Operators of dense server racks can't carry the heat away with room air alone. They need a fan-assisted rear door cooler: a unit that closes the back of a rack, gives the exhaust's heat to chilled water and returns the air to the room cool. It mustn't load the servers' own fans, whose flow varies. It runs day and night on a raised floor, with water that may be below the dew point. No water may reach the rack, and a leak must be reported. Staff open the door while the rack runs. About 500 are needed a year.

The rack is 800 wide and 2020 high. Its rear posts take M6 screws 386 either side of centre, at heights of 144, 624, 1414 and 1894; its base and roof take M8 bolts 265 either side, at 47 and 1991. From under the floor come treated water, through hoses with G1 1/4 flat-sealing unions, and a 12 mm drain hose. Mains comes by a C13 cord, network by RJ45. All sizes are in mm.

| Target | Limit |
|---|---|
| Heat removed, exhaust at 49 °C, water at 12 °C | 45 kW or more |
| Air flow | 5400 m³/h or more |
| Water flow; pressure loss | 90 l/min at most; 1 bar at most |
| Water pressure | 5 bar working, 7.5 bar test |
| Width; height on a level floor | 800; 2020 at most |
| Depth behind the rack | 350 at most |
| Dry mass | 125 kg at most |
| Power at 230 V | 600 W at most |
| Door opening | 90° or more |
| Hand force to lock or unlock | 100 N at most |
| Push on the open door's edge, at its end stop | 200 N |
| Fan guarding | 12 mm test finger reaches nothing that moves |
| Floor out of level | 15 mm |

## Design

**What 45 kW asks of air and water**

I size for 50 kW, to keep a tenth in hand. At 6000 m³/h the air falls by 25 K: 1.67 m³/s × 1.19 kg/m³ × 1006 J/kgK × 25 K = 50 kW. At 80 l/min the water warms by 9 K, from 12 to 21 °C. In counterflow the mean temperature difference is about 19 K, so the coil must pass some 2650 W/K.

The other hard case is the open door. I take 120 kg on the hinges, which is more than the door can weigh with its water. That is 1180 N, acting about 390 mm from the hinge line.

**Where the fans, coil and hoses go**

| Choice | Taken | Weighed | Why it loses |
|---|---|---|---|
| Support | Fixed frame on feet, carrying the door | Door hung on the rack's posts | 1180 N hangs on M6 screws, and the drain tray has no place |
| Fans | Room side, drawing air through the coil | Rack side, blowing at it | Motors sit in 49 °C air, and four 300 mm discs face only 36% of the fins |
| Coil | Flat aluminium tubes, folded fins at 1.3 mm pitch | Round tubes, plate fins at 2 mm | 53 m² in the same block; matching 76 m² makes it 97 deep and leaves 7 mm of the depth limit |
| Coil split | Two cores, one above the other | One core | It would need a brazing furnace for a core about 1.75 m tall |
| Hoses | Hinge side | Lock side | Over 100° the supply port moves 1.32 m instead of 0.30 m |

**A coil in two halves**

Each core has two rows of 30 tubes, 25.4 × 2 mm, and 31 fin strips 68 deep. Fin area is 62 strips × 392 walls × 23 × 68 mm × 2 faces = 76 m². I estimate 2900 W/K, still to be tested.

Water enters the front row, on the leaving-air side, crosses the door and returns through the rear row. Sixty tubes run in parallel, each with 14 ports of 1.4 × 1.3 mm, so the speed is 1333 cm³/s ÷ 1529 mm² = 0.87 m/s. Laminar loss over two passes of 538 mm is about 0.16 bar. The 42 × 2 pipes run at 1.2 m/s.

Headers are 35 × 1.5 pipe, wide enough for the tubes' full width. A steel brace grips the ports' hexagons, so that spanner torque and sideways hose pull stay off the thin pipework. A rotary joint at each hose takes the door's turn.

**Moving the air without loading the servers**

The fan cover is a suction chamber 72 deep with four 300 mm EC fans. Each must move 1500 m³/h against about 45 Pa, an estimate for fins, screens and guards. The bought fan is rated at 1350 CFM (2290 m³/h) and 150 Pa. It can't give both at once, so its maker's curve has to confirm the working point before release. The controller reads the pressure between rack and room and sets the fan speed.

Guard rings of 3 mm wire stand at 10 mm pitch, so the gaps are 7 mm. Inside the smallest ring the motor's fixed flange blocks the way.

Foam seals rack to frame and frame to door. The frame's 2 mm lip presses 10 mm foam by 3.5 mm.

**Keeping water out of the rack**

A pan 93 wide under each core catches drops from both faces of the 68 mm fins. Spouts and a hose lead them to a stainless tray in the frame's foot; while the door is open, they drip on the floor, where staff can slip. Before release the hose must be lengthened and fastened in the tray, so that it drains at every door angle; its run and fall over the frame's lip, where the closing door mustn't pinch it, have to be worked out. A sloping chute brings in what drips from ports and hoses. The tray's overflow notch is 15 above its floor, 5.5 below the lower edge of the rack's bolt holes. With that head it passes only about 0.6 l/min, so a larger leak reaches the holes if the drain is blocked. The notch must be widened and the bolts sealed. A leak cord lies on the dry side of the notch.

**Hanging, stopping and locking the door**

Four hinges with 8 mm pins spread over 1600 mm. With the door open, the end hinges carry 1180 × 391 ÷ 1600 = 290 N of pull or push. The frame also wants to tip, so it is bolted to the rack, which must be anchored, since its load goes when servers are taken out. The anchors have to be worked out for the open door before release, and must reach through the raised floor.

A slotted stay stops the door at 100°. There it pulls 153 mm from the hinge line, so a 200 N push at the edge gives 200 × 785 ÷ 153 = 1030 N. Beside the slot that is 1030 ÷ 44 mm² = 23 MPa. A wave washer presses friction washers on the stay to brake the swing.

The seal pushes back with at most 5350 mm × 0.12 N/mm = 640 N, of which about 350 N falls on the lock side. One point would let the tall door bow, so a cam works a tongue and two rods at three keepers. Each keeper's 20° ramp needs about 70 N, so the lever needs 70 × (50 + 2 × 18) ÷ 100 = 60 N.

**Materials and processes for 500 a year**

| Pieces | Material | Process and what it asks |
|---|---|---|
| Frame sides and top | DC01, 2 mm | Laser, press brake, weld, powder coat; flanges long enough for the die |
| Tray, dams, chute | Stainless 304 | As the frame |
| Door, housing, covers | DC01, 1.5 mm | As the frame; clinch nuts clear of bends |
| Screens | DC01, 1 mm | Turret punch, level, spot weld; equal webs |
| Hinge leaves, keepers, stay, cam, rods | S355, 3 and 5 mm | Laser, bend where needed; running play |
| Rack brackets, hinge bar | S235 stock sections | Saw and drill |
| Inlet rings | DC01, 1.5 mm | Spin; round corners |
| Guards | S235 wire | Roll, bend, resistance weld; wires touch at crossings |
| Fins, headers | Aluminium 3003 | Fold strip; saw pipe and rout slots |
| Pans, caps, crossovers | Clad 3003 brazing sheet | Form, then furnace braze; the cladding is the filler |
| Coil sides | Aluminium 5052 | Laser, bend, TIG weld to the pans |
| Tees, supply pipe; ports | Aluminium 6063; 6061 | Turn or saw, flame braze to the headers, TIG weld the rest |
| Seals | EPDM foam | Cut from strip |
| Control box; board | Galvanised steel; FR4 | Laser and bend; etch, place and solder |

Bought: fans, multi-port tubes, elbows, hoses, vents, swing handle, feet, display, power supply, mains inlet, sensors, glands and fasteners.

**Order of assembly**

1. Stack and braze each core. Join the cores with tees, sides and pipework, then leak test.
2. Bolt motors to guards. Clamp guards and inlet rings on the cover's studs.
3. Fit handle, coil, housing, cover and hoses to the door.
4. Weld and coat the frame. Fit feet, brackets, hinge leaves, seals and control box.
5. Hang the door, drop in the hinge pins, connect the stay, then fit cam and rods.

**Check against the brief**

| Target | Verdict |
|---|---|
| 45 kW | To be tested; estimated 2900 W/K against 2650 for 50 kW |
| 5400 m³/h | To be tested; sized for 6000 |
| 90 l/min, 1 bar | 80 l/min; about 0.2 bar estimated, to be tested |
| 5 bar, 7.5 bar test | To be tested on every coil; flat header caps see 27 MPa at 7.5 bar, against about 40 MPa yield after brazing |
| 800 wide, 2020 high | Met: 798 and 2018 |
| 350 deep | Met: 314, from display keys to rack face |
| 125 kg | Met: 112 kg, and about 5 kg more with the hoses |
| 600 W | Met: 530 W |
| Opens 90° | Met: 100° |
| 100 N hand force | To be tested; 60 N estimated |
| 200 N on the open door | To be tested; the stay is at 23 MPa, but its plate sits on 1.5 mm sheet |
| Test finger | Met: 7 mm gaps let its tapered tip in by about 6 mm; the blades lie over 10 mm behind |
| Floor out by 15 mm | Met: feet screw out by 22 and keep 10 mm of thread |
| Servers' fans not loaded | To be tested |
| No water in the rack, leak reported | Missed: with the drain blocked, a leak above about 0.6 l/min reaches the rack's bolt holes, so the wider notch and sealed bolts are needed, and have to be tested; a leak that the drain can carry isn't reported. Before release the drain needs a conductivity probe that tells inhibited water from condensate; its alarm point has to be tested with the two mixed |
| Rack, water, drain, mains and network interfaces | Met; the M8 bolts need 20 mm spacers, to be added on site |

The model still lacks the longer, fastened drain hose, the wider notch, the bolts' seals, the strainer, the rack's anchors and the drain's conductivity probe.

These weak spots stay open:
- There is no spare fan, and the rating needs all four. Changing one means switching off and lifting the cover away. The buyer must say whether that suits running day and night; if not, it needs stronger fans that can be changed one at a time while the others run.
- The aluminium coil needs inhibited water, and its 1.3 mm ports need a strainer.
- The outer fans' blades pass only about 9 mm in front of the door panel; the air flow this costs has to be measured.
- Water that passes the overflow ends up under the floor. Unless the buyer allows it, the overflow needs its own drain.
- While the door is open, the exhaust enters the room uncooled. How long the room can take that is to be asked.

design.py (build123d, millimetres) builds the pieces and their assembly, and ends with product, the parts list, where each made piece names the folder of its shop programs. Its other words: bodies: what moves as one, the first standing still; joins: how the copies of a body hold; joints: a tree, each at 0 in the pose drawn; after: joints that move first; holds_by: the pair that keeps a setting, or hand, or load; stops: copies that meet at the end of a range; loops: pins that close a linkage; cables: drawn only; order: each copy with the way it comes from, and how far; show: about six seconds of the product at work; stands: false if it is held, hung or bolted down; mounted: what a wall, door or bench holds; along: threaded on before the wire is fixed; yearly: how many are made in a year; spec: the ratings, loads, sizes and flows of such a product; turn: leaves its place by turning. Part 1 of 3:

FILE: design.py
"""Fan-assisted rear door cooler for a rack of 2000 x 800: a fixed frame, and a door with a water coil and four fans."""
from math import atan2, cos, degrees, dist, radians, sin, sqrt, tan

from build123d import *
from build123d.topology import SkipClean


# Sheet; bends have an inner radius of one thickness, and of PANEL_R on the three large panels
THIN, SHEET, HEAVY, PLATE, LOCK_T, PANEL_R = 1, 1.5, 2, 3, 5, 3
SIDES = (-1, 1)

# Holes
M5_FREE, M5_DRILL, M10_FREE, M10_DRILL, CLINCH_HOLE, CLINCH_HOLE_M6, STUD_HOLE = 5.5, 4.2, 11, 8.5, 6.4, 8.7, 7.5
EDGE_BREAK, DRILL_POINT = 0.5, 0.3  # a 118 degree point is 0.3 diameters long

# Frame
FRAME_X, FRAME_FRONT, FRAME_REAR, FRAME_BOTTOM, FRAME_TOP = 399, 10, 187, 20, 2018
FRAME_MID, FRAME_Y = (FRAME_BOTTOM + FRAME_TOP) / 2, (FRAME_FRONT + FRAME_REAR) / 2
WALL_X, TRAY_Z, ROOF_Z = FRAME_X - HEAVY, FRAME_BOTTOM + HEAVY, FRAME_TOP - HEAVY  # inside faces
FRAME_ROOM = FRAME_REAR - FRAME_FRONT - 2 * HEAVY
LIP_X, LIP_BOTTOM, LIP_TOP, LIP_Y = 367, 55, 1997, -12  # middle and edge of the lip that presses the door seal
REAR_SIDE, REAR_END = 38, 44  # rear flanges
SEAL_W, SEAL_T = 12, 10  # soft foam, 35% squeezed by the lip, with 0.12 N a mm at most
SIDE_SEAL_L, END_SEAL_L = LIP_TOP - LIP_BOTTOM + SEAL_W, 2 * LIP_X - SEAL_W
RACK_SEAL, RACK_SEAL_X, RACK_SEAL_IN = (14, 28), 368, 12  # the rack squeezes it to the brackets' depth
RACK_SEAL_L, RACK_END_SEAL_L = FRAME_TOP - FRAME_BOTTOM - 2 * RACK_SEAL_IN + RACK_SEAL[0], 2 * RACK_SEAL_X - RACK_SEAL[0]
RACK_HOLE, RACK_HOLE_X, RACK_HOLE_IN = 9, 265, 27  # M8 into the rack's roof and base, over spacers; above the tray's overflow
BRACKET_X, BRACKET_L, BRACKET_OUT, BRACKET_DZ = 397, 620, 20, 635
BRACKET_SCREW_X, BRACKET_PITCH, RACK_NUT_PITCH = 386, 570, 480  # M6 from inside the rack's posts
BRACKET_HOLES = (M5_FREE, -1, BRACKET_PITCH), (11, 1, BRACKET_PITCH), (CLINCH_HOLE_M6, 1, RACK_NUT_PITCH)  # size, flange, pitch
FOOT_X, FOOT_Y, FOOT_H = 265, 50, 14
BOSS_D, BOSS_H, BOSS_TAP, BOSS_DRILL = 25, 46, 35, 40  # the feet screw out by 22
DRAIN_Y, DRAIN_BAR, DRAIN_BORE, DRAIN_BACK, DRAIN_FRONT = 100, 16, 9, 12, 12  # side outlet under the tray
BARB_D, BARB_NECK, BARB_L, BARB_TIP = 13.5, 12, 22, 6  # for a push-on hose of 12
HOSE_WINDOW, HOSE_YS = (-354, 102, 64, 140), (125, 65)  # middle and size, and where the hoses pass
COLLAR, COLLAR_R, COLLAR_HOLE, LEAD_SLOT = (78, 154, 5), 5, 45, (-360, 162, 30, 7)  # foam that shuts the window
DAM_XS, DAM_H, OVERFLOW = (-313, 298), 30, 15  # ends of the wet part of the tray
CHUTE_XS, CHUTE_LIP, CHUTE_FALL = (-395, -303), 12, 6  # under the ports and hoses

# Door and hinges
DOOR_X, DOOR_FRONT, DOOR_DEPTH, DOOR_HALF, MID = 394, -20, 18, 988, 1030
DOOR_IN = DOOR_FRONT + SHEET
HINGE_X, HINGE_Y, OPENING = -391, -27.9, 100
HINGE_ZS = [MID + dz for dz in (-800, -250, 250, 800)]
PIN_D, PIN_L, PIVOT_BORE, BARREL_D, BARREL_L, BARREL_DZ, WASHER_T = 8, 150, 8.3, 16, 26, 46, 1.6
KNUCKLE_L, KNUCKLE_WRAP, LEAF_L, LEAF_FOOT, LEAF_SCREW_X, LEAF_PITCH = 68, 295, 120, 20, 10, 90
HINGE_BAR, HINGE_BAR_X, HINGE_BAR_L = 12, -383.5, 1860  # square tube behind the barrels
KNUCKLE_DZ = BARREL_DZ - WASHER_T - KNUCKLE_L / 2

# Fan cover with its 45 degree bevels and handle recess
COVER_DEPTH, COVER_X, COVER_FLANGE_X = 72, 386, 340
COVER_FRONT, CREASE_X = DOOR_FRONT - COVER_DEPTH, COVER_X - COVER_DEPTH
COVER_IN = COVER_FRONT + SHEET
COVER_SCREWS = [(side * 355, MID + dz) for side in (-1, 1) for dz in (-900, -300, 300, 900)]
KEYHOLE, KEYHOLE_RISE = 10.5, 10  # the cover hangs on its two top screws until it is lifted
NOSE_X, NOSE_HALF, RECESS_ANGLE = 72, 84, 34.5
DISPLAY_X, DISPLAY_W, DISPLAY_H, DISPLAY_T, DISPLAY_CUT, DISPLAY_PITCH = -120, 156, 80, 14, (120, 66), 136

# Fans and guards; depths count from the cover's face
FAN_ZS = [MID + dz for dz in (756, 350, -350, -756)]
FAN_D, BLADES, BLADE_ANGLE, BLADE_T, BLADE_CORNER, OPENING_D = 300, 5, 75, 1.5, 6, 344
BLADE_ROWS = ((36, (32, -32), (-18, -62), 4), (95, (54, -25), (-32, -62), 8),  # radius, trailing edge, leading edge, camber
              (152, (54, -21), (-66, -62), 10))  # the outer fans' blades pass in front of the door panel
BLADE_EDGES = ((38, 27), (95, 51), (143, 45)), ((140, -54), (88, -25), (38, -15))  # trailing and leading, seen from the front
GUARD_WIRE, GUARD_RADII, TIE_SPAN, SET_DOWN = 3, range(55, 176, 10), (100, 160), 0.04  # crossed wires sink in where they are welded
STRUT_WIRE, STRUT_HALF, STRUT_DEPTH, STRUT_ANGLE, MOTOR_BOLT_R, MOTOR_TAP = 5, 6, 13, 75, 45, 13
FAN_STUD_R, FAN_STUD_L, FAN_STUD_THREAD, FAN_STUD_D = 185, 25, 13, 15  # four studs behind the cover clamp guard and ring
STRUT_LEG, LEDGE_DEPTH, GUARD_DEPTH = FAN_STUD_R - MOTOR_BOLT_R, STRUT_DEPTH + STRUT_WIRE / 2, STRUT_DEPTH - (STRUT_WIRE + GUARD_WIRE) / 2
SKIRT_R, SKIRT_DEPTH, RING_BEND, RING_HOLE = 197, 2, 2.5, 6  # the ring's skirt shuts the gap to the cover
THROAT_D, FLARE_R, THROAT_DEPTH, BELL_R, BELL_ANGLE, RIM_R = 305, 19, 40, 16, 60, 4
MOUTH_R, MOUTH_DEPTH = THROAT_D / 2 + (BELL_R + RIM_R) * (1 - cos(radians(BELL_ANGLE))), THROAT_DEPTH + (BELL_R + RIM_R) * sin(radians(BELL_ANGLE))
LEAD_ANGLE, LEAD_D, LEAD_DEPTH, GROMMET_HOLE = 225, 5, 5, 14

# Coil: two aluminium microchannel cores, one above the other; the water goes out in the front row and back in the rear
TUBES, TUBE_PITCH, TUBE_W, TUBE_T, TUBE_WALL, ROW_Y = 30, 25, 25.4, 2, 0.35, 21
CHANNELS, CHANNEL_W, CHANNEL_PITCH = 14, 1.4, 1.7
FIN_T, FIN_PITCH, FIN_COUNT, FIN_H, FIN_L = 0.1, 1.3, 392, TUBE_PITCH - TUBE_T, 68
CORE_DZ, CORE_HALF = 484, (TUBES * TUBE_PITCH + FIN_H) / 2
HEADER_X, HEADER_D, HEADER_WALL, HEADER_END, TUBE_STOP, BRAZE_GAP = 275, 35, 1.5, CORE_HALF + 8, 6, 0.05  # tubes stop 6 short of the axis
CAP_R, CAP_L, CAP_T, CAP_BEND = HEADER_D / 2 - HEADER_WALL - BRAZE_GAP, 7, 2, 1
CROSSOVER_D, CROSSOVER_WALL, CROSSOVER_L, CROSSOVER_Z = 22, 1, 21, CORE_HALF - FIN_H / 2
VENT_Z, VENT_END, VENT_D, VENT_L, VENT_NECK, VENT_BORE, VENT_TAP = CORE_HALF + 9.5, CORE_HALF + 22, 15, 13.5, (11, 3), 9, (10, 12)
COIL_W, COIL_X, COIL_FLANGE, COIL_HALF = 96, 300, 35, CORE_DZ + CORE_HALF + SHEET  # the two folded sides that carry the cores
COIL_Y, COIL_REAR = DOOR_IN + COIL_W / 2, DOOR_IN + COIL_W
COIL_SCREW_X, COIL_SCREW_DZS, HOOD_SCREW_DZ = 282, (425, 850), 120
PAN_X, PAN_W, PAN_H, PAN_END_X = COIL_X - 2 * SHEET, COIL_W - 2 * SHEET, 17, 295  # condensate falls from pan to pan beside the fins
SPOUT_X, SPOUT_D, SPOUT_L, DRIP_HOLE = -261, 10, 20, 14
HEADER_SEAL, HEADER_SEAL_X, HEADER_SEAL_L = (10, 12), 272, 740  # foam, against air that would pass round the headers

# Pipework, of aluminium like the cores
PIPE_D, PIPE_WALL, ELBOW_R, PIPE_DZ, PIPE_NOTCH, SUPPLY_Y = 42, 2, 32, 25, 104, 138
TEE_BAR, TEE_BODY, TEE_BRANCH, TEE_RUN = 44, 46, 40, 18  # branch and run: from its middle to the pipes' ends
HOSE_X, PORT_Z = -HEADER_X - TEE_BRANCH - ELBOW_R, MID - 74
SUPPLY_L = SUPPLY_Y - (COIL_Y - ROW_Y) - 2 * ELBOW_R
SUPPLY_SPIGOT, RETURN_SPIGOT = (MID + up * PIPE_DZ - ELBOW_R - PORT_Z for up in (1, -1))
G114, G114_PITCH, G114_CHAMFER = 41.91, 2.309, 1.7  # ISO 228 G1 1/4, flat sealing
PORT_AF, PORT_HEX, PORT_RELIEF, PORT_L, PORT_BORE = 46, 12, 4, 32, 32
BRACE_YS, BRACE_X, BRACE_Z, BRACE_SCREW_YS, BRACE_SCREW_Z = (15, 72, 168), -378, PORT_Z - 4, (26, 61), PORT_Z - 43
HOSE_D, SWIVEL_L, HOSE_END_L, GASKET_T, GASKET_SEAT = 46, 24, 40, 2, 1.7

# Coil housing and water connection cover
HOUSING_X, HOUSING_HALF, HOUSING_REAR, WINDOW_X = 308, 951, COIL_REAR + SHEET, 262
MESH, MESH_PITCH, MESH_HOLES, SCREENS, SCREEN_LAP = 5, 6, (84, 48), 6, 12  # square perforation, 69% open
SCREEN_W, SCREEN_H = MESH_HOLES[0] * MESH_PITCH + 2 * SCREEN_LAP, MESH_HOLES[1] * MESH_PITCH + THIN
RAIL_DZ = 920  # glands, grommets and sensors in the rails above and below the coil
HARNESS_XS, SENSOR_X, GLAND_HOLE = (-235, -165), 180, 16.2
HOOD_X, HOOD_REAR, HOOD_BOTTOM, HOOD_TOP = (-393, -297, -268), 170, 895, 1200

# Three-point lock and door stay
LOCK_X, LOCK_Z, LOCK_Y, SQUARE, TONGUE, TONGUE_W, CRANK_R = 337, 1085, 21.5, 8, 50, 24, 18
HANDLE_W, HANDLE_L, HANDLE_DZ, HANDLE_SCREWS, HANDLE_BOSS, LEVER_PIVOT, LEVER_LIFT = 42, 175, -57, (24, -136), 22, 9, 30
CRANK = CRANK_R * cos(radians(45))  # cam, rods and keepers lie behind the door
ROD_PIN, STAY_PIN, STAY_PIVOT, PIN_PLAY = (7, 6), (13, 6), (13, 10), 0.3  # shoulders of the screws, across and long
WAVE_T, WAVE_FREE, WAVE_GAP = 0.6, 2, 1  # wave washers keep the lever and the door where they are let go
FRICTION_T = (STAY_PIN[1] - PLATE - WAVE_GAP) / 2
ROD_EYE, ROD_W, ROD_TIP, OVERRUN, GUIDE_X, GUIDE_IN = 14, 20, 35, 2, 330, 48
CAM_REAR = LOCK_Y + LOCK_T
POST_L, ROD_Y = CAM_REAR - DOOR_IN, CAM_REAR + ROD_PIN[1] - LOCK_T - 0.1  # the keepers press the rods against the screw heads
ROD_PINS = {up: (LOCK_X + up * CRANK, LOCK_Z + up * CRANK) for up in (1, -1)}
ROD_GUIDES = {1: (GUIDE_X, ROOF_Z - GUIDE_IN), -1: (GUIDE_X, TRAY_Z + GUIDE_IN)}
KEEPER_W, KEEPER_FLAT, KEEPER_RAMP, KEEPER_RAMP_L = 50, 19, 20, 14
STAY_X, STAY_PIN_X, STAY_Y, STAY_Z, STAY_W, STAY_HOLE = -200, -76, 100, MID + HOUSING_HALF + 1, 28, 10.3
STAY_PIVOT_Z, STAY_LEG, STAY_PLATE = STAY_Z + 7.5, 22, (80, 28)  # the stay floats 3 up and down on its pivot

# Control box
BOX_D, BOX_FRONT, BOX_REAR, BOX_BOTTOM, BOX_TOP, BOX_LIP = 64, 55, 180, 1530, 1755, 20
BOX_FACE, BOX_FLOOR = BOX_D - WALL_X, SHEET - WALL_X
BOX_STUDS = [(y, z) for y in (74, 136) for z in (1578, 1626)]
BOX_SCREW_X, BOX_SCREW_ZS, BOX_SCREW_SIDE = -385, (1555, 1730), (169, 1642)
BOARD_Y, BOARD_Z, BOARD_W, BOARD_H, BOARD_T, BOARD_HOLES, STANDOFF_L = 112, 1697, 90, 110, 1.6, (80, 100), 8
JACK_DX, JACK_WINDOW, JACK_PEGS_Y, JACK_PEGS, JACK_TABS = 22, (15, 17), 47, 11.43, (15.5, 3.05)  # RJ45 jack on the board's upper edge
JACK_BODY, JACK_FACE, JACK_MOUTH, JACK_SLOTS, JACK_CATCH = (16, 21.3, 13.5), 10.9, (11.9, 6.8), (6.3, 4.06), 2.4  # IEC 60603-7
BOARD_PLUGS = {"supply": (20, -48), "door": (-38, 12), "valve": (-20, -48), "alarm": (-38, -26)}
PRESSURE_SENSOR = (-12, 36)
INLET_X, INLET_Y, INLET_CUT = -364, 92, (27.5, 47.5)  # IEC 60320 C14
SUPPLY_X, SUPPLY_Z, SUPPLY_PITCH, STRIP_Y, STRIP_Z, STRIP_PITCH = -366, 1588, 55, 105, 1612, 40
GLAND_X, GLAND_YS, VALVE_GLAND_Y = -353, (80, 115), 135
WIRE_WAYS, WIRE_HOLE = ((GLAND_X, 150), (-380, 137), (-385, 125)), 6  # earth lead, pressure tube, leak cord
BOX_EARTHS, FRAME_EARTHS = [(y, 1578) for y in (91, 105, 119)], [(82, 1887), (60, 1887)]  # a stud for each wire
DOOR_EARTHS, HOUSING_EARTH = [(-345, 1880), (-325, 1880)], (45, 1880)
CORD_D, CORD_X, CORD_Y, CLIP_Z, CLIP_REACH = 7, -392.3, 179.5, 1345, 14
DUCT, DUCT_X, DUCT_ZS = (20, 10), -384, (700, 1250)  # keeps the signal leads out of the water cover's way
JUNCTION_X, JUNCTION_Z, JUNCTION_PITCH, COVER_EARTH_Z = -255, 1580, 124, 1480

UP = (Align.CENTER, Align.CENTER, Align.MIN)
DOWN = (Align.CENTER, Align.CENTER, Align.MAX)


def front(x, y, z):
    """A place whose z points out of the door."""
    return Plane((x, y, z), (1, 0, 0), (0, -1, 0)).location


def rear(x, y, z):
    return Plane((x, y, z), (-1, 0, 0), (0, 1, 0)).location


def right(x, y, z):
    return Plane((x, y, z), (0, 1, 0), (1, 0, 0)).location


def left(x, y, z):
    return Plane((x, y, z), (0, -1, 0), (-1, 0, 0)).location


def under(x, y, z):
    return Pos(x, y, z) * Rot(180, 0, 0)


def turned(*profile):
    """A round part from its half section, (r, z)."""
    with BuildPart() as part:
        with BuildSketch(Plane.XZ):
            Polygon(*profile, align=None)
        revolve(axis=Axis.Z)
    return part.part


def hexagon(af, z0, z1, bore=0):
    with BuildPart() as part:
        with BuildSketch(Plane.XY.offset(z0)):
            RegularPolygon(af / 2, 6, major_radius=False)
            if bore:
                Circle(bore / 2, mode=Mode.SUBTRACT)
        extrude(amount=z1 - z0)
    return part.part


def drilled(d, depth):
    """What a twist drill takes away."""
    return turned((0, 0), (d / 2, 0), (d / 2, -depth), (0, -depth - DRILL_POINT * d))


def section(t, *corners, inner=None):
    """The section of a folded sheet, from the corners of its middle line."""
    with BuildSketch() as sketch:
        with BuildLine():
            FilletPolyline(*corners, radius=(inner or t) + t / 2)
        trace(line_width=t)
    return sketch.sketch


def tube(d, wall, length):
    with BuildPart() as part:
        Cylinder(d / 2, length)
        Hole(d / 2 - wall)
    return part.part


def pierced(part, d, places, reach=4.5):
    """Holes through the one wall that lies at each place."""
    with BuildPart() as result:
        add(part)
        with Locations(*places):
            Cylinder(d / 2, 2 * reach, mode=Mode.SUBTRACT)
    return result.part


def pan(half_w, half_h, y_base, y_rim):
    """A sheet folded up on four sides, centred on the door."""
    y = y_base + (SHEET if y_rim > y_base else -SHEET) / 2
    w, h = half_w - SHEET / 2, half_h - SHEET / 2
    with BuildPart() as part:
        with BuildSketch(Plane.XY.offset(MID)):
            add(section(SHEET, (-w, y_rim), (-w, y), (w, y), (w, y_rim), inner=PANEL_R))
        extrude(amount=half_h - SHEET - PANEL_R, both=True)
        with BuildSketch(Plane.YZ):
            add(section(SHEET, (y_rim, MID - h), (y, MID - h), (y, MID + h), (y_rim, MID + h), inner=PANEL_R))
        extrude(amount=half_w - SHEET - PANEL_R, both=True)
    return part.part


def recess_half(x, depth):
    """Half the height of the handle recess at x, so far behind the cover's face."""
    return NOSE_HALF + (x - NOSE_X) * tan(radians(RECESS_ANGLE)) - depth / cos(radians(RECESS_ANGLE))


def stay_reach(angle):
    """From the stay's pivot to the door's pin."""
    pin = Vector(STAY_PIN_X - HINGE_X, STAY_Y - HINGE_Y).rotate(Axis.Z, -angle)
    return (pin - Vector(STAY_X - HINGE_X, STAY_Y - HINGE_Y)).length


def rod_span(up, unlocked=False):
    """From a lock rod's eye to its guide."""
    x, z = ROD_PINS[up]
    return dist((x, z - 2 * up * CRANK * unlocked), ROD_GUIDES[up])


# Places of what repeats
BRACKETS = [Pos(side * BRACKET_X, FRAME_REAR + BRACKET_OUT / 2, FRAME_MID + up * BRACKET_DZ) * Rot(0, 90 - 90 * side, 0) * Rot(0, 0, 90)
            for side in SIDES for up in SIDES]
BRACKET_SCREWS = [rear(side * BRACKET_SCREW_X, FRAME_REAR + HEAVY, FRAME_MID + up * BRACKET_DZ + end * BRACKET_PITCH / 2)
                  for side in SIDES for up in SIDES for end in SIDES]
RACK_NUTS = [left(BRACKET_OUT / 2 - HEAVY, BRACKET_X - BRACKET_SCREW_X, end * RACK_NUT_PITCH / 2) for end in SIDES]
CHUTE = Pos(DAM_XS[0] + HEAVY, 0, TRAY_Z + DAM_H) * Rot(0, CHUTE_FALL, 0) * Pos(-DAM_XS[0] - HEAVY, 0, 0)
DRAIN = left(0, DRAIN_Y, FRAME_BOTTOM - DRAIN_BAR / 2)
HINGES = [Pos(HINGE_X, HINGE_Y, z) for z in HINGE_ZS]
BARRELS = [hinge * Pos(0, 0, dz) for hinge in HINGES for dz in (-BARREL_DZ - BARREL_L, BARREL_DZ)]
LEAF_SCREWS = [front(HINGE_X + LEAF_SCREW_X, FRAME_FRONT - PLATE, z + KNUCKLE_DZ + end * LEAF_PITCH / 2) for z in HINGE_ZS for end in SIDES]
FEET = [Pos(side * FOOT_X, FOOT_Y, 0) for side in SIDES]
KEEPERS = [Pos(WALL_X, LOCK_Y, LOCK_Z - 15) * Rot(0, 180, 0),
           Pos(GUIDE_X, ROD_Y, ROOF_Z) * Rot(0, 90, 0), Pos(GUIDE_X, ROD_Y, TRAY_Z) * Rot(0, -90, 0)]
FANS = [front(0, COVER_FRONT, z) for z in FAN_ZS]
STRUTS = [fan * Rot(0, 0, STRUT_ANGLE + 90 * k) * Pos(MOTOR_BOLT_R, 0, -STRUT_DEPTH) for fan in FANS for k in range(4)]
GUARDS = [fan * Pos(0, 0, -GUARD_DEPTH) for fan in FANS]
TIES = [fan * Rot(0, 0, STRUT_ANGLE + 45 + 90 * k) * right(TIE_SPAN[0], 0, SET_DOWN - STRUT_DEPTH) for fan in FANS for k in range(4)]
LEDGE_SEATS = [Rot(0, 0, STRUT_ANGLE + 90 * k) * Pos(FAN_STUD_R, 0, -LEDGE_DEPTH) for k in range(4)]
FAN_SEATS = [fan * seat for fan in FANS for seat in LEDGE_SEATS]
LEAD_WAY = Rot(0, 0, LEAD_ANGLE) * Pos(FAN_STUD_R - 1, 0, -LEDGE_DEPTH)
COVER_STUDS = [rear(JUNCTION_X, COVER_IN, JUNCTION_Z + end * JUNCTION_PITCH / 2) for end in SIDES]
DISPLAY_SCREWS = [rear(DISPLAY_X + side * DISPLAY_PITCH / 2, COVER_IN, MID) for side in SIDES]
CORES = [Pos(0, COIL_Y, MID + up * CORE_DZ) * Rot(90 - 90 * up, 0, 0) for up in SIDES]
TUBE_ZS = [(k - (TUBES - 1) / 2) * TUBE_PITCH for k in range(TUBES)]
FIN_ZS = [(k - TUBES / 2) * TUBE_PITCH - FIN_H / 2 for k in range(TUBES + 1)]

PANS = [Pos(0, COIL_Y, MID + z) for z in (-COIL_HALF, CORE_HALF - CORE_DZ, CORE_DZ - CORE_HALF - SHEET)]
TOP_PAN = under(0, COIL_Y, MID + COIL_HALF)
TURNS = [Rot(90 + 90 * row, 0, 0) * Pos(HEADER_X, -ROW_Y, 0) * Rot(0, 180, 0) for row in SIDES]
CAPS = [Pos(-HEADER_X, ROW_Y, VENT_END), Pos(-HEADER_X, -ROW_Y, HEADER_END),
        *[Rot(90 - 90 * up, 0, 0) * Pos(HEADER_X, row * ROW_Y, HEADER_END) for up in (1, -1) for row in SIDES]]
COIL_HOLES = [(side * COIL_SCREW_X, MID + up * dz) for side in SIDES for up in SIDES for dz in COIL_SCREW_DZS]
COIL_SCREWS = [front(x, DOOR_FRONT, z) for x, z in COIL_HOLES]
HOUSING_SCREWS = [rear(x, HOUSING_REAR, z) for x, z in COIL_HOLES + [(COIL_SCREW_X, MID)]]
HOOD_SCREWS = [rear(-COIL_SCREW_X, HOUSING_REAR + SHEET, MID + k * HOOD_SCREW_DZ) for k in (-1, 0, 1)]
VENTS = [core * left(-HEADER_X - HEADER_D / 2 - VENT_L, ROW_Y, VENT_Z) for core in CORES]
TEES = [Pos(-HEADER_X, COIL_Y - up * ROW_Y, MID + up * PIPE_DZ) for up in (1, -1)]  # supply, return
ELBOWS = [*[tee * Pos(HOSE_X + HEADER_X, 0, 0) * Rot(turn, 0, 0) for tee, turn in zip(TEES, (-90, 180))],
          under(HOSE_X, SUPPLY_Y, MID + PIPE_DZ) * Rot(0, 0, 90)]
PORTS = [under(HOSE_X, y, PORT_Z) * Rot(0, 0, 30) for y in (SUPPLY_Y, COIL_Y + ROW_Y)]
BRACE_SCREWS = [left(-HOUSING_X - PLATE, y, BRACE_SCREW_Z) for y in BRACE_SCREW_YS]
SENSORS = [face(SENSOR_X, y, MID + up * RAIL_DZ) for face, y in ((front, DOOR_FRONT), (rear, HOUSING_REAR)) for up in SIDES]
DOOR_GROMMETS = [front(x, DOOR_FRONT, MID + RAIL_DZ) for x in HARNESS_XS]
HOUSING_GLANDS = [rear(x, HOUSING_REAR, MID + RAIL_DZ) for x in HARNESS_XS]
BOX_GLANDS = [Pos(GLAND_X, y, BOX_TOP) for y in GLAND_YS] + [under(GLAND_X, VALVE_GLAND_Y, BOX_BOTTOM)]
BOX_GROMMETS = [Pos(*WIRE_WAYS[0], BOX_TOP), *[under(*way, BOX_BOTTOM) for way in WIRE_WAYS[1:]]]
HANDLE = front(LOCK_X, DOOR_FRONT, LOCK_Z)
RODS = {up: front(x, ROD_Y + LOCK_T, z) * Rot(0, 0, degrees(atan2(ROD_GUIDES[up][1] - z, GUIDE_X - x))) for up, (x, z) in ROD_PINS.items()}
STAY_SCREWS = [under(STAY_X, STAY_Y, STAY_PIVOT_Z), Pos(STAY_PIN_X, STAY_Y, STAY_Z)]
RIBS = [right(side * (FOOT_X + (BOSS_D + HEAVY) / 2) - HEAVY / 2, FRAME_Y, TRAY_Z) for side in SIDES]
BOX_SCREWS = [front(BOX_SCREW_X, BOX_FRONT, z) for z in BOX_SCREW_ZS] + [right(BOX_FACE, *BOX_SCREW_SIDE)]
STANDOFFS = ([right(-WALL_X, BOARD_Y + a * BOARD_HOLES[0] / 2, BOARD_Z + b * BOARD_HOLES[1] / 2) for a in SIDES for b in SIDES]
             + [right(-WALL_X, STRIP_Y + a * STRIP_PITCH / 2, STRIP_Z) for a in SIDES])
SUPPLY_SCREWS = [rear(SUPPLY_X, BOX_REAR, SUPPLY_Z + end * SUPPLY_PITCH / 2) for end in SIDES]
WALL_STUDS = [right(-WALL_X, y, z) for y, z in BOX_STUDS + [(CORD_Y - CLIP_REACH, CLIP_Z)]]
BOARD = right(STANDOFF_L + BOARD_T - WALL_X, BOARD_Y, BOARD_Z)
INLET = under(INLET_X, INLET_Y, BOX_BOTTOM)
EARTHS = [*[right(BOX_FLOOR, y, z) * Rot(0, 0, -90) for y, z in BOX_EARTHS],
          *[right(THIN - WALL_X, y, z) * Rot(0, 0, -90) for y, z in FRAME_EARTHS],
          *[rear(x, DOOR_IN + THIN, z) * Rot(0, 0, -90) for x, z in DOOR_EARTHS],
          left(-HOUSING_X - THIN, *HOUSING_EARTH), rear(JUNCTION_X, COVER_IN + THIN, COVER_EARTH_Z)]


def behind(places, depth):
    """The places of the nuts that lie so far behind screws."""
    return [place * under(0, 0, -depth) for place in places]


COIL_NUTS = sorted(behind(COIL_SCREWS + HOUSING_SCREWS, 2 * SHEET) + behind(HOOD_SCREWS, 3 * SHEET),
                   key=lambda place: place.position.X > 0)


# ---------------------------------------------------------------- frame
def frame_section(web, lip, flange):
    """Rear flange, web, front flange and lip; web, lip and flange are places across the frame."""
    y0, y1 = FRAME_FRONT + HEAVY / 2, FRAME_REAR - HEAVY / 2
    return [(flange, y1), (web, y1), (web, y0), (lip, y0), (lip, LIP_Y)]


def make_frame_side(side):
    with BuildPart() as upright:
        with BuildSketch(Plane.XY.offset(FRAME_BOTTOM)):
            add(section(HEAVY, *frame_section(side * (FRAME_X - HEAVY / 2), side * LIP_X, side * (FRAME_X - REAR_SIDE))))
        extrude(amount=FRAME_TOP - FRAME_BOTTOM)
        with Locations(under(0, 0, LIP_BOTTOM + HEAVY / 2), Pos(0, 0, LIP_TOP - HEAVY / 2)):  # the lip ends at the lips of top and tray
            Box(2 * LIP_X + 3 * HEAVY, 60, 60, align=UP, mode=Mode.SUBTRACT)
    return pierced(upright.part, CLINCH_HOLE, behind(BRACKET_SCREWS, HEAVY) + behind(LEAF_SCREWS, PLATE))


def frame_rail(outside, inward, lip):
    web, flange = outside + inward * HEAVY / 2, outside + inward * REAR_END
    with BuildPart() as rail:
        with BuildSketch(Plane.YZ):
            add(section(HEAVY, *[(y, z) for z, y in frame_section(web, lip, flange)]))
        extrude(amount=WALL_X, both=True)
        for side in SIDES:  # corners notched round the flanges and lips of the sides
            align = (Align.MIN if side > 0 else Align.MAX, Align.CENTER, Align.CENTER)
            with Locations((side * (FRAME_X - REAR_SIDE), FRAME_REAR, web), (side * (LIP_X + 1.5 * HEAVY), FRAME_FRONT, web)):
                Box(60, 4 * HEAVY, 120, align=align, mode=Mode.SUBTRACT)
            with Locations((side * (LIP_X - HEAVY / 2), 0, lip)):
                Box(60, 60, 3 * HEAVY, align=align, mode=Mode.SUBTRACT)
    return pierced(rail.part, RACK_HOLE, [rear(side * RACK_HOLE_X, FRAME_REAR, outside + inward * RACK_HOLE_IN) for side in SIDES])


def make_frame_top():
    return frame_rail(FRAME_TOP, -1, LIP_TOP)


def make_tray():
    with BuildPart() as tray:
        add(frame_rail(FRAME_BOTTOM, 1, LIP_BOTTOM))
        with BuildSketch(Plane.XY.offset(FRAME_BOTTOM)):
            with Locations(HOSE_WINDOW[:2]):
                RectangleRounded(*HOSE_WINDOW[2:], 10)
            with Locations(*FEET):
                Circle(M10_FREE / 2)
            with Locations((0, DRAIN_Y)):
                Circle(DRAIN_BORE / 2)
        extrude(amount=HEAVY, mode=Mode.SUBTRACT)
    return tray.part


def make_tray_dam():
    with BuildPart() as dam:
        with BuildSketch() as sketch:
            Rectangle(FRAME_ROOM, DAM_H, align=(Align.CENTER, Align.MIN))
            fillet(sketch.vertices(), HEAVY)
        extrude(amount=HEAVY)
    return dam.part


def make_foot_rib():
    """Carries a foot's load to the flanges of the tray; condensate passes under it. Notch up, it is the dam with the overflow."""
    with BuildPart() as rib:
        add(make_tray_dam())
        with Locations((FRAME_ROOM / 4, 0)):
            Hole(OVERFLOW)
    return rib.part


def make_drip_chute():
    """Roofs the hose window, and leads what runs down the hoses over the dam."""
    y, z = FRAME_ROOM / 2 - HEAVY - SHEET / 2, SHEET / 2
    with BuildPart() as chute:
        with BuildSketch(Plane.YZ.offset(CHUTE_XS[0])):
            add(section(SHEET, (FRAME_Y - y, CHUTE_LIP), (FRAME_Y - y, z), (FRAME_Y + y, z), (FRAME_Y + y, CHUTE_LIP)))
        extrude(amount=CHUTE_XS[1] - CHUTE_XS[0])
        with BuildSketch():
            with Locations(HOSE_WINDOW[:2]):
                RectangleRounded(*HOSE_WINDOW[2:], 10)
        extrude(amount=SHEET, mode=Mode.SUBTRACT)
    return chute.part


def make_hose_collar():
    """Keeps the air in, wipes drips off the hoses and holds them off the window's edge; it stretches over unions and plugs."""
    with BuildPart() as collar:
        with BuildSketch():
            with Locations(HOSE_WINDOW[:2]):
                RectangleRounded(*COLLAR[:2], COLLAR_R)
            with Locations(*[(HOSE_WINDOW[0], y) for y in HOSE_YS]):
                Circle(COLLAR_HOLE / 2, mode=Mode.SUBTRACT)
            with Locations(LEAD_SLOT[:2]):
                SlotOverall(*LEAD_SLOT[2:], mode=Mode.SUBTRACT)
        extrude(amount=COLLAR[2])
    return collar.part


def make_drain_stub():
    """Lies under the tray's drain hole, with its barb toward the hoses."""
    neck, tip = BARB_NECK / 2, DRAIN_FRONT + BARB_L
    with BuildPart() as stub:
        with Locations((0, 0, DRAIN_FRONT)):
            Box(DRAIN_BAR, DRAIN_BAR, DRAIN_FRONT + DRAIN_BACK, align=DOWN)
        add(turned((0, DRAIN_FRONT), (neck, DRAIN_FRONT), (neck, tip - BARB_TIP), (BARB_D / 2, tip - BARB_TIP),
                   (BARB_D / 2, tip - BARB_TIP + 1), (neck - EDGE_BREAK, tip), (0, tip)))
        with Locations((0, 0, tip)):
            add(drilled(DRAIN_BORE, tip + DRAIN_BORE / 2 + 1), mode=Mode.SUBTRACT)
        with Locations(rear(0, DRAIN_BAR / 2, 0)):
            Hole(DRAIN_BORE / 2, DRAIN_BAR / 2)
    return stub.part


def make_foot_boss():
    """Blind, so that the tray stays tight; its wall keeps the thread clear of the welds."""
    with BuildPart() as boss:
        Cylinder(BOSS_D / 2, BOSS_H, align=DOWN)
        add(drilled(M10_DRILL, BOSS_DRILL), mode=Mode.SUBTRACT)
        Hole(10 / 2, BOSS_TAP)
    return boss.part


def make_rack_bracket():
    """A stock channel that lies flat on the rack's face; the frame's screws go in through its rear flange."""
    with BuildPart() as bracket:
        with BuildSketch():
            Rectangle(BRACKET_OUT, BRACKET_OUT, align=(Align.CENTER, Align.MIN))
            with Locations((0, HEAVY)):
                Rectangle(BRACKET_OUT - 2 * HEAVY, BRACKET_OUT, align=(Align.CENTER, Align.MIN), mode=Mode.SUBTRACT)
        extrude(amount=BRACKET_L / 2, both=True)
        for d, side, pitch in BRACKET_HOLES:
            with Locations(right(side * BRACKET_OUT / 2, BRACKET_X - BRACKET_SCREW_X, 0)), GridLocations(0, pitch, 1, 2):
                Cylinder(d / 2, 2 * HEAVY, mode=Mode.SUBTRACT)
    return bracket.part


def make_seal(width, thickness, length):
    with BuildPart() as seal:
        Box(width, length, thickness, align=UP)
    return seal.part


def make_keeper():
    """Its ramp draws the door against the seal."""
    h = PLATE / 2
    tip = (KEEPER_FLAT + KEEPER_RAMP_L * cos(radians(KEEPER_RAMP)), -h - KEEPER_RAMP_L * sin(radians(KEEPER_RAMP)))
    with BuildPart() as keeper:
        with BuildSketch():
            add(section(PLATE, (h, 22), (h, -h), (KEEPER_FLAT, -h), tip))
        extrude(amount=KEEPER_W / 2, both=True)
    return keeper.part


def make_stay_bracket():
    """An angle under the frame's top; its web lies along the stay's pull."""
    x, z = STAY_X - STAY_LEG, STAY_PIVOT_Z + PLATE / 2
    with BuildPart() as bracket:
        with BuildSketch(Plane.XZ.offset(-FRAME_Y)):
            add(section(PLATE, (x, ROOF_Z), (x, z), (STAY_X + STAY_W / 2, z)))
        extrude(amount=FRAME_ROOM / 2 - PLATE, both=True)
    return pierced(bracket.part, STAY_HOLE, STAY_SCREWS[:1])


def make_stay_plate():
    """An angle on the housing's back, for the stay's sliding pin."""
    y, z = HOUSING_REAR + PLATE / 2, STAY_Z - PLATE / 2
    with BuildPart() as plate:
        with BuildSketch(Plane.YZ.offset(STAY_PIN_X)):
            add(section(PLATE, (y, STAY_Z - STAY_PLATE[1]), (y, z), (STAY_Y + STAY_W / 2, z)))
        extrude(amount=STAY_PLATE[0] / 2, both=True)
    return pierced(plate.part, STAY_HOLE, STAY_SCREWS[1:])


def make_stay():
    """Friction washers brake it all the way, and the far end of the slot stops the door."""
    near, far = stay_reach(0) - OVERRUN, stay_reach(OPENING) - PIN_PLAY / 2
    with BuildPart() as stay:
        with BuildSketch():
            SlotCenterPoint((far / 2, 0), (far, 0), STAY_W)
            Circle((STAY_PIN[0] + PIN_PLAY) / 2, mode=Mode.SUBTRACT)
            SlotCenterPoint(((near + far) / 2, 0), (far, 0), STAY_PIN[0] + PIN_PLAY, mode=Mode.SUBTRACT)
        extrude(amount=PLATE)
    return stay.part


def make_hinge_leaf():
    r, y = (PIVOT_BORE + PLATE) / 2, FRAME_FRONT - PLATE / 2 - HINGE_Y
    root, neck = y - 1.5 * PLATE - 2, 18
    with BuildPart() as leaf:
        with BuildSketch():
            with BuildLine():
                FilletPolyline((LEAF_FOOT, y), (-r, y), (-r, 0), radius=1.5 * PLATE)
                CenterArc((0, 0), r, 180, KNUCKLE_WRAP)
            trace(line_width=PLATE)
        extrude(amount=LEAF_L / 2, both=True)
        with BuildSketch(Plane.YZ):  # flares from the knuckle to the foot
            Polygon((-10, KNUCKLE_L / 2), (neck, KNUCKLE_L / 2), (root, LEAF_L / 2), (-10, LEAF_L / 2), align=None)
            mirror(about=Plane.XZ)
        extrude(amount=10, both=True, mode=Mode.SUBTRACT)
    return pierced(leaf.part, M5_FREE, [front(LEAF_SCREW_X, y, end * LEAF_PITCH / 2) for end in SIDES])


def make_hinge_barrel():
    with BuildPart() as barrel:
        Cylinder(BARREL_D / 2, BARREL_L, align=UP)
        chamfer(barrel.edges().filter_by(GeomType.CIRCLE), EDGE_BREAK)
        Hole(PIVOT_BORE / 2)
    return barrel.part


# ---------------------------------------------------------------- door
AIR_IN, AIR_OUT = CORE_DZ - CORE_HALF + PAN_H, COIL_HALF - PAN_H - 1  # the windows' edges, from the door's middle


def make_door_panel():
    floor_x = NOSE_X + COVER_DEPTH - 20
    with BuildPart() as door:
        add(pan(DOOR_X, DOOR_HALF, DOOR_FRONT, DOOR_FRONT + DOOR_DEPTH))
        with BuildSketch(front(0, DOOR_FRONT, MID)) as windows:  # one for each core, under the fan cover
            Polygon((-WINDOW_X, AIR_IN), (floor_x, AIR_IN), (WINDOW_X, recess_half(WINDOW_X, COVER_DEPTH - 20)),
                    (WINDOW_X, AIR_OUT), (-WINDOW_X, AIR_OUT), align=None)
            fillet(windows.vertices(), 10)
            mirror(about=Plane.XZ)
            with Locations(*[(x, z - MID + KEYHOLE_RISE) for x, z in COVER_SCREWS[3::4]]):
                Circle(KEYHOLE / 2)
                with Locations((0, -KEYHOLE_RISE / 2)):
                    SlotCenterToCenter(KEYHOLE_RISE, M5_FREE, rotation=90)
        extrude(amount=-SHEET, mode=Mode.SUBTRACT)
    screws = COVER_SCREWS[:3] + COVER_SCREWS[4:7] + COIL_HOLES + list(ROD_GUIDES.values()) + [(LOCK_X, LOCK_Z + dz) for dz in HANDLE_SCREWS]
    part = pierced(door.part, M5_FREE, [front(x, DOOR_FRONT, z) for x, z in screws])
    part = pierced(part, CLINCH_HOLE, SENSORS[:2])
    part = pierced(part, GROMMET_HOLE, DOOR_GROMMETS)
    return pierced(part, HANDLE_BOSS + 0.5, [HANDLE])


def make_hinge_bar():
    """Spreads the hinges' load along the door's edge."""
    with BuildPart() as bar:
        with BuildSketch():
            RectangleRounded(HINGE_BAR, HINGE_BAR, HEAVY)
            offset(amount=-SHEET, mode=Mode.SUBTRACT)
        extrude(amount=HINGE_BAR_L / 2, both=True)
    return bar.part

def make_coil_housing():
    with BuildPart() as housing:
        add(pan(HOUSING_X, HOUSING_HALF, HOUSING_REAR, DOOR_IN + 0.5))
        with BuildSketch(front(0, HOUSING_REAR, MID)):
            RectangleRounded(SCREEN_W - 2 * SCREEN_LAP, SCREENS * SCREEN_H - 2 * SCREEN_LAP, PANEL_R)
        extrude(amount=SHEET, mode=Mode.SUBTRACT)
        with Locations((-HOUSING_X, COIL_Y, MID)):  # way out for the pipes
            Box(4 * PANEL_R, 2 * COIL_W, PIPE_NOTCH, mode=Mode.SUBTRACT)
    part = pierced(housing.part, M5_FREE, HOUSING_SCREWS + HOOD_SCREWS)
    part = pierced(part, CLINCH_HOLE, SENSORS[2:] + behind(BRACE_SCREWS, PLATE))
    part = pierced(part, GLAND_HOLE, HOUSING_GLANDS + VENTS)
    return pierced(part, DRIP_HOLE, [Pos(k * SPOUT_X, COIL_Y, MID - HOUSING_HALF) for k in (-1, 0, 1)])  # over the tray


def make_coil_screen():
    """Punched and levelled on its own, so that the housing doesn't bow; edge to edge, the screens make one even face."""
    with BuildPart() as row:
        Box(SCREEN_W, MESH_PITCH, THIN, align=UP)
        with GridLocations(MESH_PITCH, 0, MESH_HOLES[0], 1):
            Box(MESH, MESH, THIN, align=UP, mode=Mode.SUBTRACT)
    with BuildPart() as screen, SkipClean():  # its faces run from row to row
        with GridLocations(0, MESH_PITCH, 1, MESH_HOLES[1]):
            add(row.part, clean=False)
        with GridLocations(0, SCREEN_H - THIN / 2, 1, 2):  # the first and last webs are as wide as the others
            Box(SCREEN_W, THIN / 2, THIN, align=UP)
    return screen.part


def make_water_cover():
    h = SHEET / 2
    outer, inner, foot = HOOD_X
    with BuildPart() as hood:
        with BuildSketch(Plane.XY.offset(HOOD_BOTTOM)):
            add(section(SHEET, (foot, HOUSING_REAR + h), (inner, HOUSING_REAR + h), (inner, HOOD_REAR), (outer, HOOD_REAR), (outer, 90)))
        extrude(amount=HOOD_TOP - HOOD_BOTTOM)
    return pierced(hood.part, M5_FREE, HOOD_SCREWS)


def make_lock_cam():
    with BuildPart() as cam:
        with BuildSketch():
            Circle(TONGUE_W / 2 + 3)
            SlotCenterToCenter(2 * CRANK_R, ROD_EYE + 2, rotation=45)
            SlotCenterPoint(((TONGUE - TONGUE_W / 2) / 2, 0), (0, 0), TONGUE_W)
            Rectangle(SQUARE + 0.2, SQUARE + 0.2, mode=Mode.SUBTRACT)
            with Locations((CRANK, CRANK), (-CRANK, -CRANK)):
                Circle(5 / 2, mode=Mode.SUBTRACT)
        extrude(amount=LOCK_T)
    return cam.part


def make_lock_rod(up):
    """Widest at its guide, where the keeper bends it. The slot outruns the stroke, which ends in the handle."""
    guide, bore = rod_span(up), ROD_PIN[0] + PIN_PLAY
    near, far, tip = guide - OVERRUN, rod_span(up, True) + OVERRUN, guide + ROD_TIP
    with BuildPart() as rod:
        with BuildSketch() as outline:
            edge = [(0, ROD_EYE / 2), (near - ROD_TIP, ROD_W / 2), (tip, ROD_W / 2)]
            Polygon(*[(x, -y) for x, y in edge], *reversed(edge), align=None)
            fillet(outline.vertices().group_by(Axis.X)[-1], 3)
            Circle(ROD_EYE / 2)
            Circle(bore / 2, mode=Mode.SUBTRACT)
            SlotCenterPoint(((near + far) / 2, 0), (far, 0), bore, mode=Mode.SUBTRACT)
            with Locations((CRANK, CRANK)):  # clears the cam's screw when unlocked
                Circle(CRANK_R / 2, mode=Mode.SUBTRACT)
        extrude(amount=LOCK_T)
    return rod.part


# ---------------------------------------------------------------- fan cover
def cover_corners(inset):
    """Tip and crease of the cover's right side, so far inside its skin."""
    return (COVER_X - inset / tan(radians(22.5)), DOOR_FRONT - inset), (CREASE_X - inset * tan(radians(22.5)), COVER_FRONT + inset)


def cover_room(inset):
    tip, crease = cover_corners(inset)
    return [(-tip[0], tip[1]), (-crease[0], crease[1]), crease, tip]


RECESS_END = 62  # the facets end so far along the bevel, in x and in depth


def make_fan_cover():
    flange_y = DOOR_FRONT - SHEET / 2
    crease_x = cover_corners(SHEET)[1][0]
    high, low = (recess_half(crease_x + run, SHEET + run) for run in (3, RECESS_END))
    bevel = Plane((crease_x, COVER_IN, MID), (1, 1, 0), (1, -1, 0))
    with BuildPart() as cover:
        with BuildSketch(Plane.XY.offset(MID)):
            add(section(SHEET, (-COVER_FLANGE_X, flange_y), *cover_room(SHEET / 2), (COVER_FLANGE_X, flange_y), inner=PANEL_R))
        extrude(amount=DOOR_HALF, both=True)
        with BuildSketch(front(0, COVER_FRONT, MID)):
            with Locations(*[(0, z - MID) for z in FAN_ZS]):
                Circle(OPENING_D / 2)
            with Locations((DISPLAY_X, 0)):
                RectangleRounded(*DISPLAY_CUT, 2)
            nose, shoulder = NOSE_X + SHEET, crease_x - (recess_half(crease_x, SHEET) - high) / tan(radians(RECESS_ANGLE))
            edge = [(nose, recess_half(nose, SHEET)), (shoulder, high), (crease_x + 2, high)]
            Polygon(*[(x, -z) for x, z in edge], *reversed(edge), align=None)
        extrude(amount=-2 * SHEET, mode=Mode.SUBTRACT)
        with BuildSketch(bevel):  # the recess runs out through the bevel and its flange
            edge = [(0, high), (3 * sqrt(2), high), (RECESS_END * sqrt(2), low), (120, low)]
            Polygon(*[(x, -z) for x, z in edge], *reversed(edge), align=None)
        extrude(amount=2 * SHEET, both=True, mode=Mode.SUBTRACT)
        with Locations((COVER_X, DOOR_FRONT, MID)):
            Box(120, 14, 2 * low, mode=Mode.SUBTRACT)
    part = pierced(cover.part, CLINCH_HOLE, [front(x, flange_y, z) for x, z in COVER_SCREWS])
    return pierced(part, M5_FREE, DISPLAY_SCREWS)


def make_recess():
    """Three facets at 45 degrees, folded from one blank and welded behind the cover's edge."""
    gap, slope = 0.3, radians(RECESS_ANGLE)
    with BuildPart() as hollow:
        with Locations((0, COVER_FRONT, MID)):
            Box(4 * COVER_X, COVER_DEPTH, 2 * DOOR_HALF, align=(Align.CENTER, Align.MIN, Align.CENTER))
        split(bisect_by=Plane((NOSE_X, COVER_FRONT, MID), z_dir=(1, -1, 0)))
        for up in SIDES:
            split(bisect_by=Plane((NOSE_X, COVER_FRONT, MID + up * NOSE_HALF), z_dir=(sin(slope), -1, -up * cos(slope))))
        folds = [e for e in hollow.edges() if e.center().X < NOSE_X + COVER_DEPTH and COVER_FRONT + 1 < e.center().Y < DOOR_FRONT - 1]
        fillet(folds, SHEET)
    with BuildPart() as room:
        with BuildSketch(Plane.XY.offset(MID)):
            Polygon(*cover_room(SHEET + gap), align=None)
            with Locations((cover_corners(SHEET)[1][0] + RECESS_END + 2, 0)):
                Rectangle(50, 200, align=(Align.MIN, Align.CENTER), mode=Mode.SUBTRACT)
        extrude(amount=DOOR_HALF, both=True)
    facets = Shell([facet for face in hollow.faces() for facet in (face & room.part or Compound()).faces()])
    with BuildPart() as recess:
        add(Solid.thicken(facets, SHEET))
    return recess.part


def make_cover_cap():
    """Closes an end of the cover; its lip lies on the door."""
    y, lip_x = DOOR_FRONT - SHEET / 2, COVER_FLANGE_X - 5
    with BuildPart() as cap:
        with BuildSketch() as plate:
            Polygon(*cover_room(SHEET), align=None)
            fillet(plate.vertices(), PANEL_R)
            with Locations((0, DOOR_FRONT - 2 * SHEET)):
                Rectangle(2 * COVER_X, 10, align=(Align.CENTER, Align.MIN), mode=Mode.SUBTRACT)
        extrude(amount=-SHEET)
        with BuildSketch(Plane.YZ):
            add(section(SHEET, (y - 10, -SHEET / 2), (y, -SHEET / 2), (y, -18)))
        extrude(amount=lip_x, both=True)
    return cap.part


def ring_line():
    """Middle line of the inlet ring: rim, bell mouth, throat, flare, the ledge that lies on the guard's struts, and the skirt."""
    r, ledge = (THROAT_D + SHEET) / 2, -LEDGE_DEPTH - SHEET / 2
    with BuildLine() as line:
        CenterArc((MOUTH_R + SHEET / 2 - RIM_R, -MOUTH_DEPTH), RIM_R, -90, 90 + BELL_ANGLE)
        CenterArc((r + BELL_R, -THROAT_DEPTH), BELL_R, 180 + BELL_ANGLE, -BELL_ANGLE)
        Line((r, -THROAT_DEPTH), (r, ledge - FLARE_R))
        CenterArc((r + FLARE_R, ledge - FLARE_R), FLARE_R, 180, -90)
        FilletPolyline((r + FLARE_R, ledge), (SKIRT_R, ledge), (SKIRT_R, -SKIRT_DEPTH), radius=RING_BEND)
    return line.wire()


def make_inlet_ring():
    with BuildPart() as ring:
        with BuildSketch(Plane.XZ):
            trace(ring_line(), line_width=SHEET)
        revolve(axis=Axis.Z)
        with Locations((0, 0, -MOUTH_DEPTH)):  # the spun bottom is parted out
            Cylinder(MOUTH_R, 2 * RIM_R, align=DOWN, mode=Mode.SUBTRACT)
    return pierced(pierced(ring.part, RING_HOLE, LEDGE_SEATS), GROMMET_HOLE, [LEAD_WAY])


def make_fan_stud():
    """Its foot is welded to the cover, and holds the guard off it."""
    with BuildPart() as stud:
        Cylinder(FAN_STUD_D / 2, STRUT_DEPTH - STRUT_WIRE / 2 - SHEET, align=UP)
        Cylinder(5 / 2, FAN_STUD_L, align=UP)
        chamfer(stud.edges().sort_by(Axis.Z)[-1], EDGE_BREAK)
    return stud.part


def make_guard_strut():
    """A closed link of wire, butt welded: one end takes a motor bolt, the other a stud of the cover."""
    with BuildPart() as strut:
        with BuildLine():
            Line((0, STRUT_HALF), (STRUT_LEG, STRUT_HALF))
            CenterArc((STRUT_LEG, 0), STRUT_HALF, 90, -180)
            Line((STRUT_LEG, -STRUT_HALF), (0, -STRUT_HALF))
            CenterArc((0, 0), STRUT_HALF, 270, -180)
        with BuildSketch(Plane.YZ):
            with Locations((STRUT_HALF, 0)):
                Circle(STRUT_WIRE / 2)
        sweep()
    return strut.part


def make_guard_ring(radius):
    """A hoop of wire, butt welded."""
    with BuildPart() as ring:
        Torus(radius, GUARD_WIRE / 2)
    return ring.part


def make_guard_tie():
    """Holds the outer rings apart, midway between two struts."""
    with BuildPart() as tie:
        Cylinder(STRUT_WIRE / 2, TIE_SPAN[1] - TIE_SPAN[0], align=UP)
    return tie.part


# ---------------------------------------------------------------- coil
TUBE_L = 2 * (HEADER_X - TUBE_STOP)
HEADER_SPANS = {"long": (TEE_RUN - PIPE_DZ - CORE_DZ, VENT_END), "short": (TEE_RUN + PIPE_DZ - CORE_DZ, HEADER_END),
                "turning": (-HEADER_END, HEADER_END)}
HEADER_HOLES = {"long": (VENT_NECK[0], [left(-HEADER_D / 2, 0, VENT_Z)]), "short": (0, []),
                "turning": (CROSSOVER_D, [rear(0, HEADER_D / 2, up * CROSSOVER_Z) for up in SIDES])}


def make_fin():
    first, second, h = [], [], FIN_T / 2  # the two faces of the strip, wall by wall
    for k in range(FIN_COUNT):
        x, start, end = k * FIN_PITCH, FIN_T * (k > 0), FIN_T * (k < FIN_COUNT - 1)
        first += [(x - h, start), (x - h, FIN_H)] if k % 2 == 0 else [(x + h, FIN_H), (x + h, end)]
        second += [(x + h, 0), (x + h, FIN_H - end)] if k % 2 == 0 else [(x - h, FIN_H - start), (x - h, 0)]
    with BuildPart() as fin:
        with BuildSketch(Plane.XZ):
            Polygon(*second, *reversed(first), align=None)
        extrude(amount=FIN_L, dir=(0, 1, 0))
    return fin.part


def make_header(kind):
    """The long and the short one reach the tees; the turning ones pass the water from row to row."""
    (start, end), (d, holes) = HEADER_SPANS[kind], HEADER_HOLES[kind]
    stations = [start, *TUBE_ZS, end]  # its faces run from slot to slot
    with BuildPart() as header, SkipClean():
        add([Pos(0, 0, (z0 + z1) / 2) * tube(HEADER_D, HEADER_WALL, z1 - z0) for z0, z1 in zip(stations, stations[1:])], clean=False)
        with BuildSketch(Plane.YZ):
            with GridLocations(0, TUBE_PITCH, 1, TUBES):
                SlotOverall(TUBE_W + 2 * BRAZE_GAP, TUBE_T + 2 * BRAZE_GAP)
        extrude(amount=HEADER_D, clean=False, mode=Mode.SUBTRACT)
        for place in holes:
            with BuildSketch(place):
                Circle(d / 2 + BRAZE_GAP)
            extrude(amount=-HEADER_D / 4, clean=False, mode=Mode.SUBTRACT)
    return header.part


def make_header_cap():
    """A drawn cup, pushed into the header's end until its rim is flush."""
    with BuildPart() as cap:
        Cylinder(CAP_R, CAP_L, align=DOWN)
        fillet(cap.edges().sort_by(Axis.Z)[0], CAP_BEND + CAP_T)
        offset(amount=-CAP_T, openings=cap.faces().sort_by(Axis.Z)[-1])
    return cap.part


def make_vent_boss():
    """Its turned face takes the bleed valve's ring."""
    with BuildPart() as boss:
        Cylinder(VENT_D / 2, VENT_L, align=DOWN)
        Cylinder(VENT_NECK[0] / 2, VENT_L + VENT_NECK[1], align=DOWN)
        CounterBoreHole(VENT_BORE / 2, VENT_TAP[0] / 2, VENT_TAP[1])
    return boss.part


def make_core_pan():
    """The core's end plate: it holds the headers, shuts the way round the core, and catches the condensate from both faces of the fins."""
    y, z = (PAN_W - SHEET) / 2, SHEET / 2
    with BuildPart() as trough:
        with BuildSketch(Plane.YZ):
            add(section(SHEET, (-y, PAN_H), (-y, z), (y, z), (y, PAN_H)))
        extrude(amount=PAN_X, both=True)
        with GridLocations(2 * HEADER_X, 2 * ROW_Y, 2, 2):
            Hole(HEADER_D / 2 + BRAZE_GAP)
        with Locations((SPOUT_X, 0)):
            Hole(SPOUT_D / 2 + BRAZE_GAP)
    return trough.part


def make_pan_end():
    with BuildPart() as end:
        with BuildSketch() as sketch:
            Rectangle(PAN_W - 2 * SHEET, PAN_H - SHEET, align=(Align.CENTER, Align.MIN))
            fillet(sketch.vertices(), SHEET)
        extrude(amount=SHEET / 2, both=True)
    return end.part
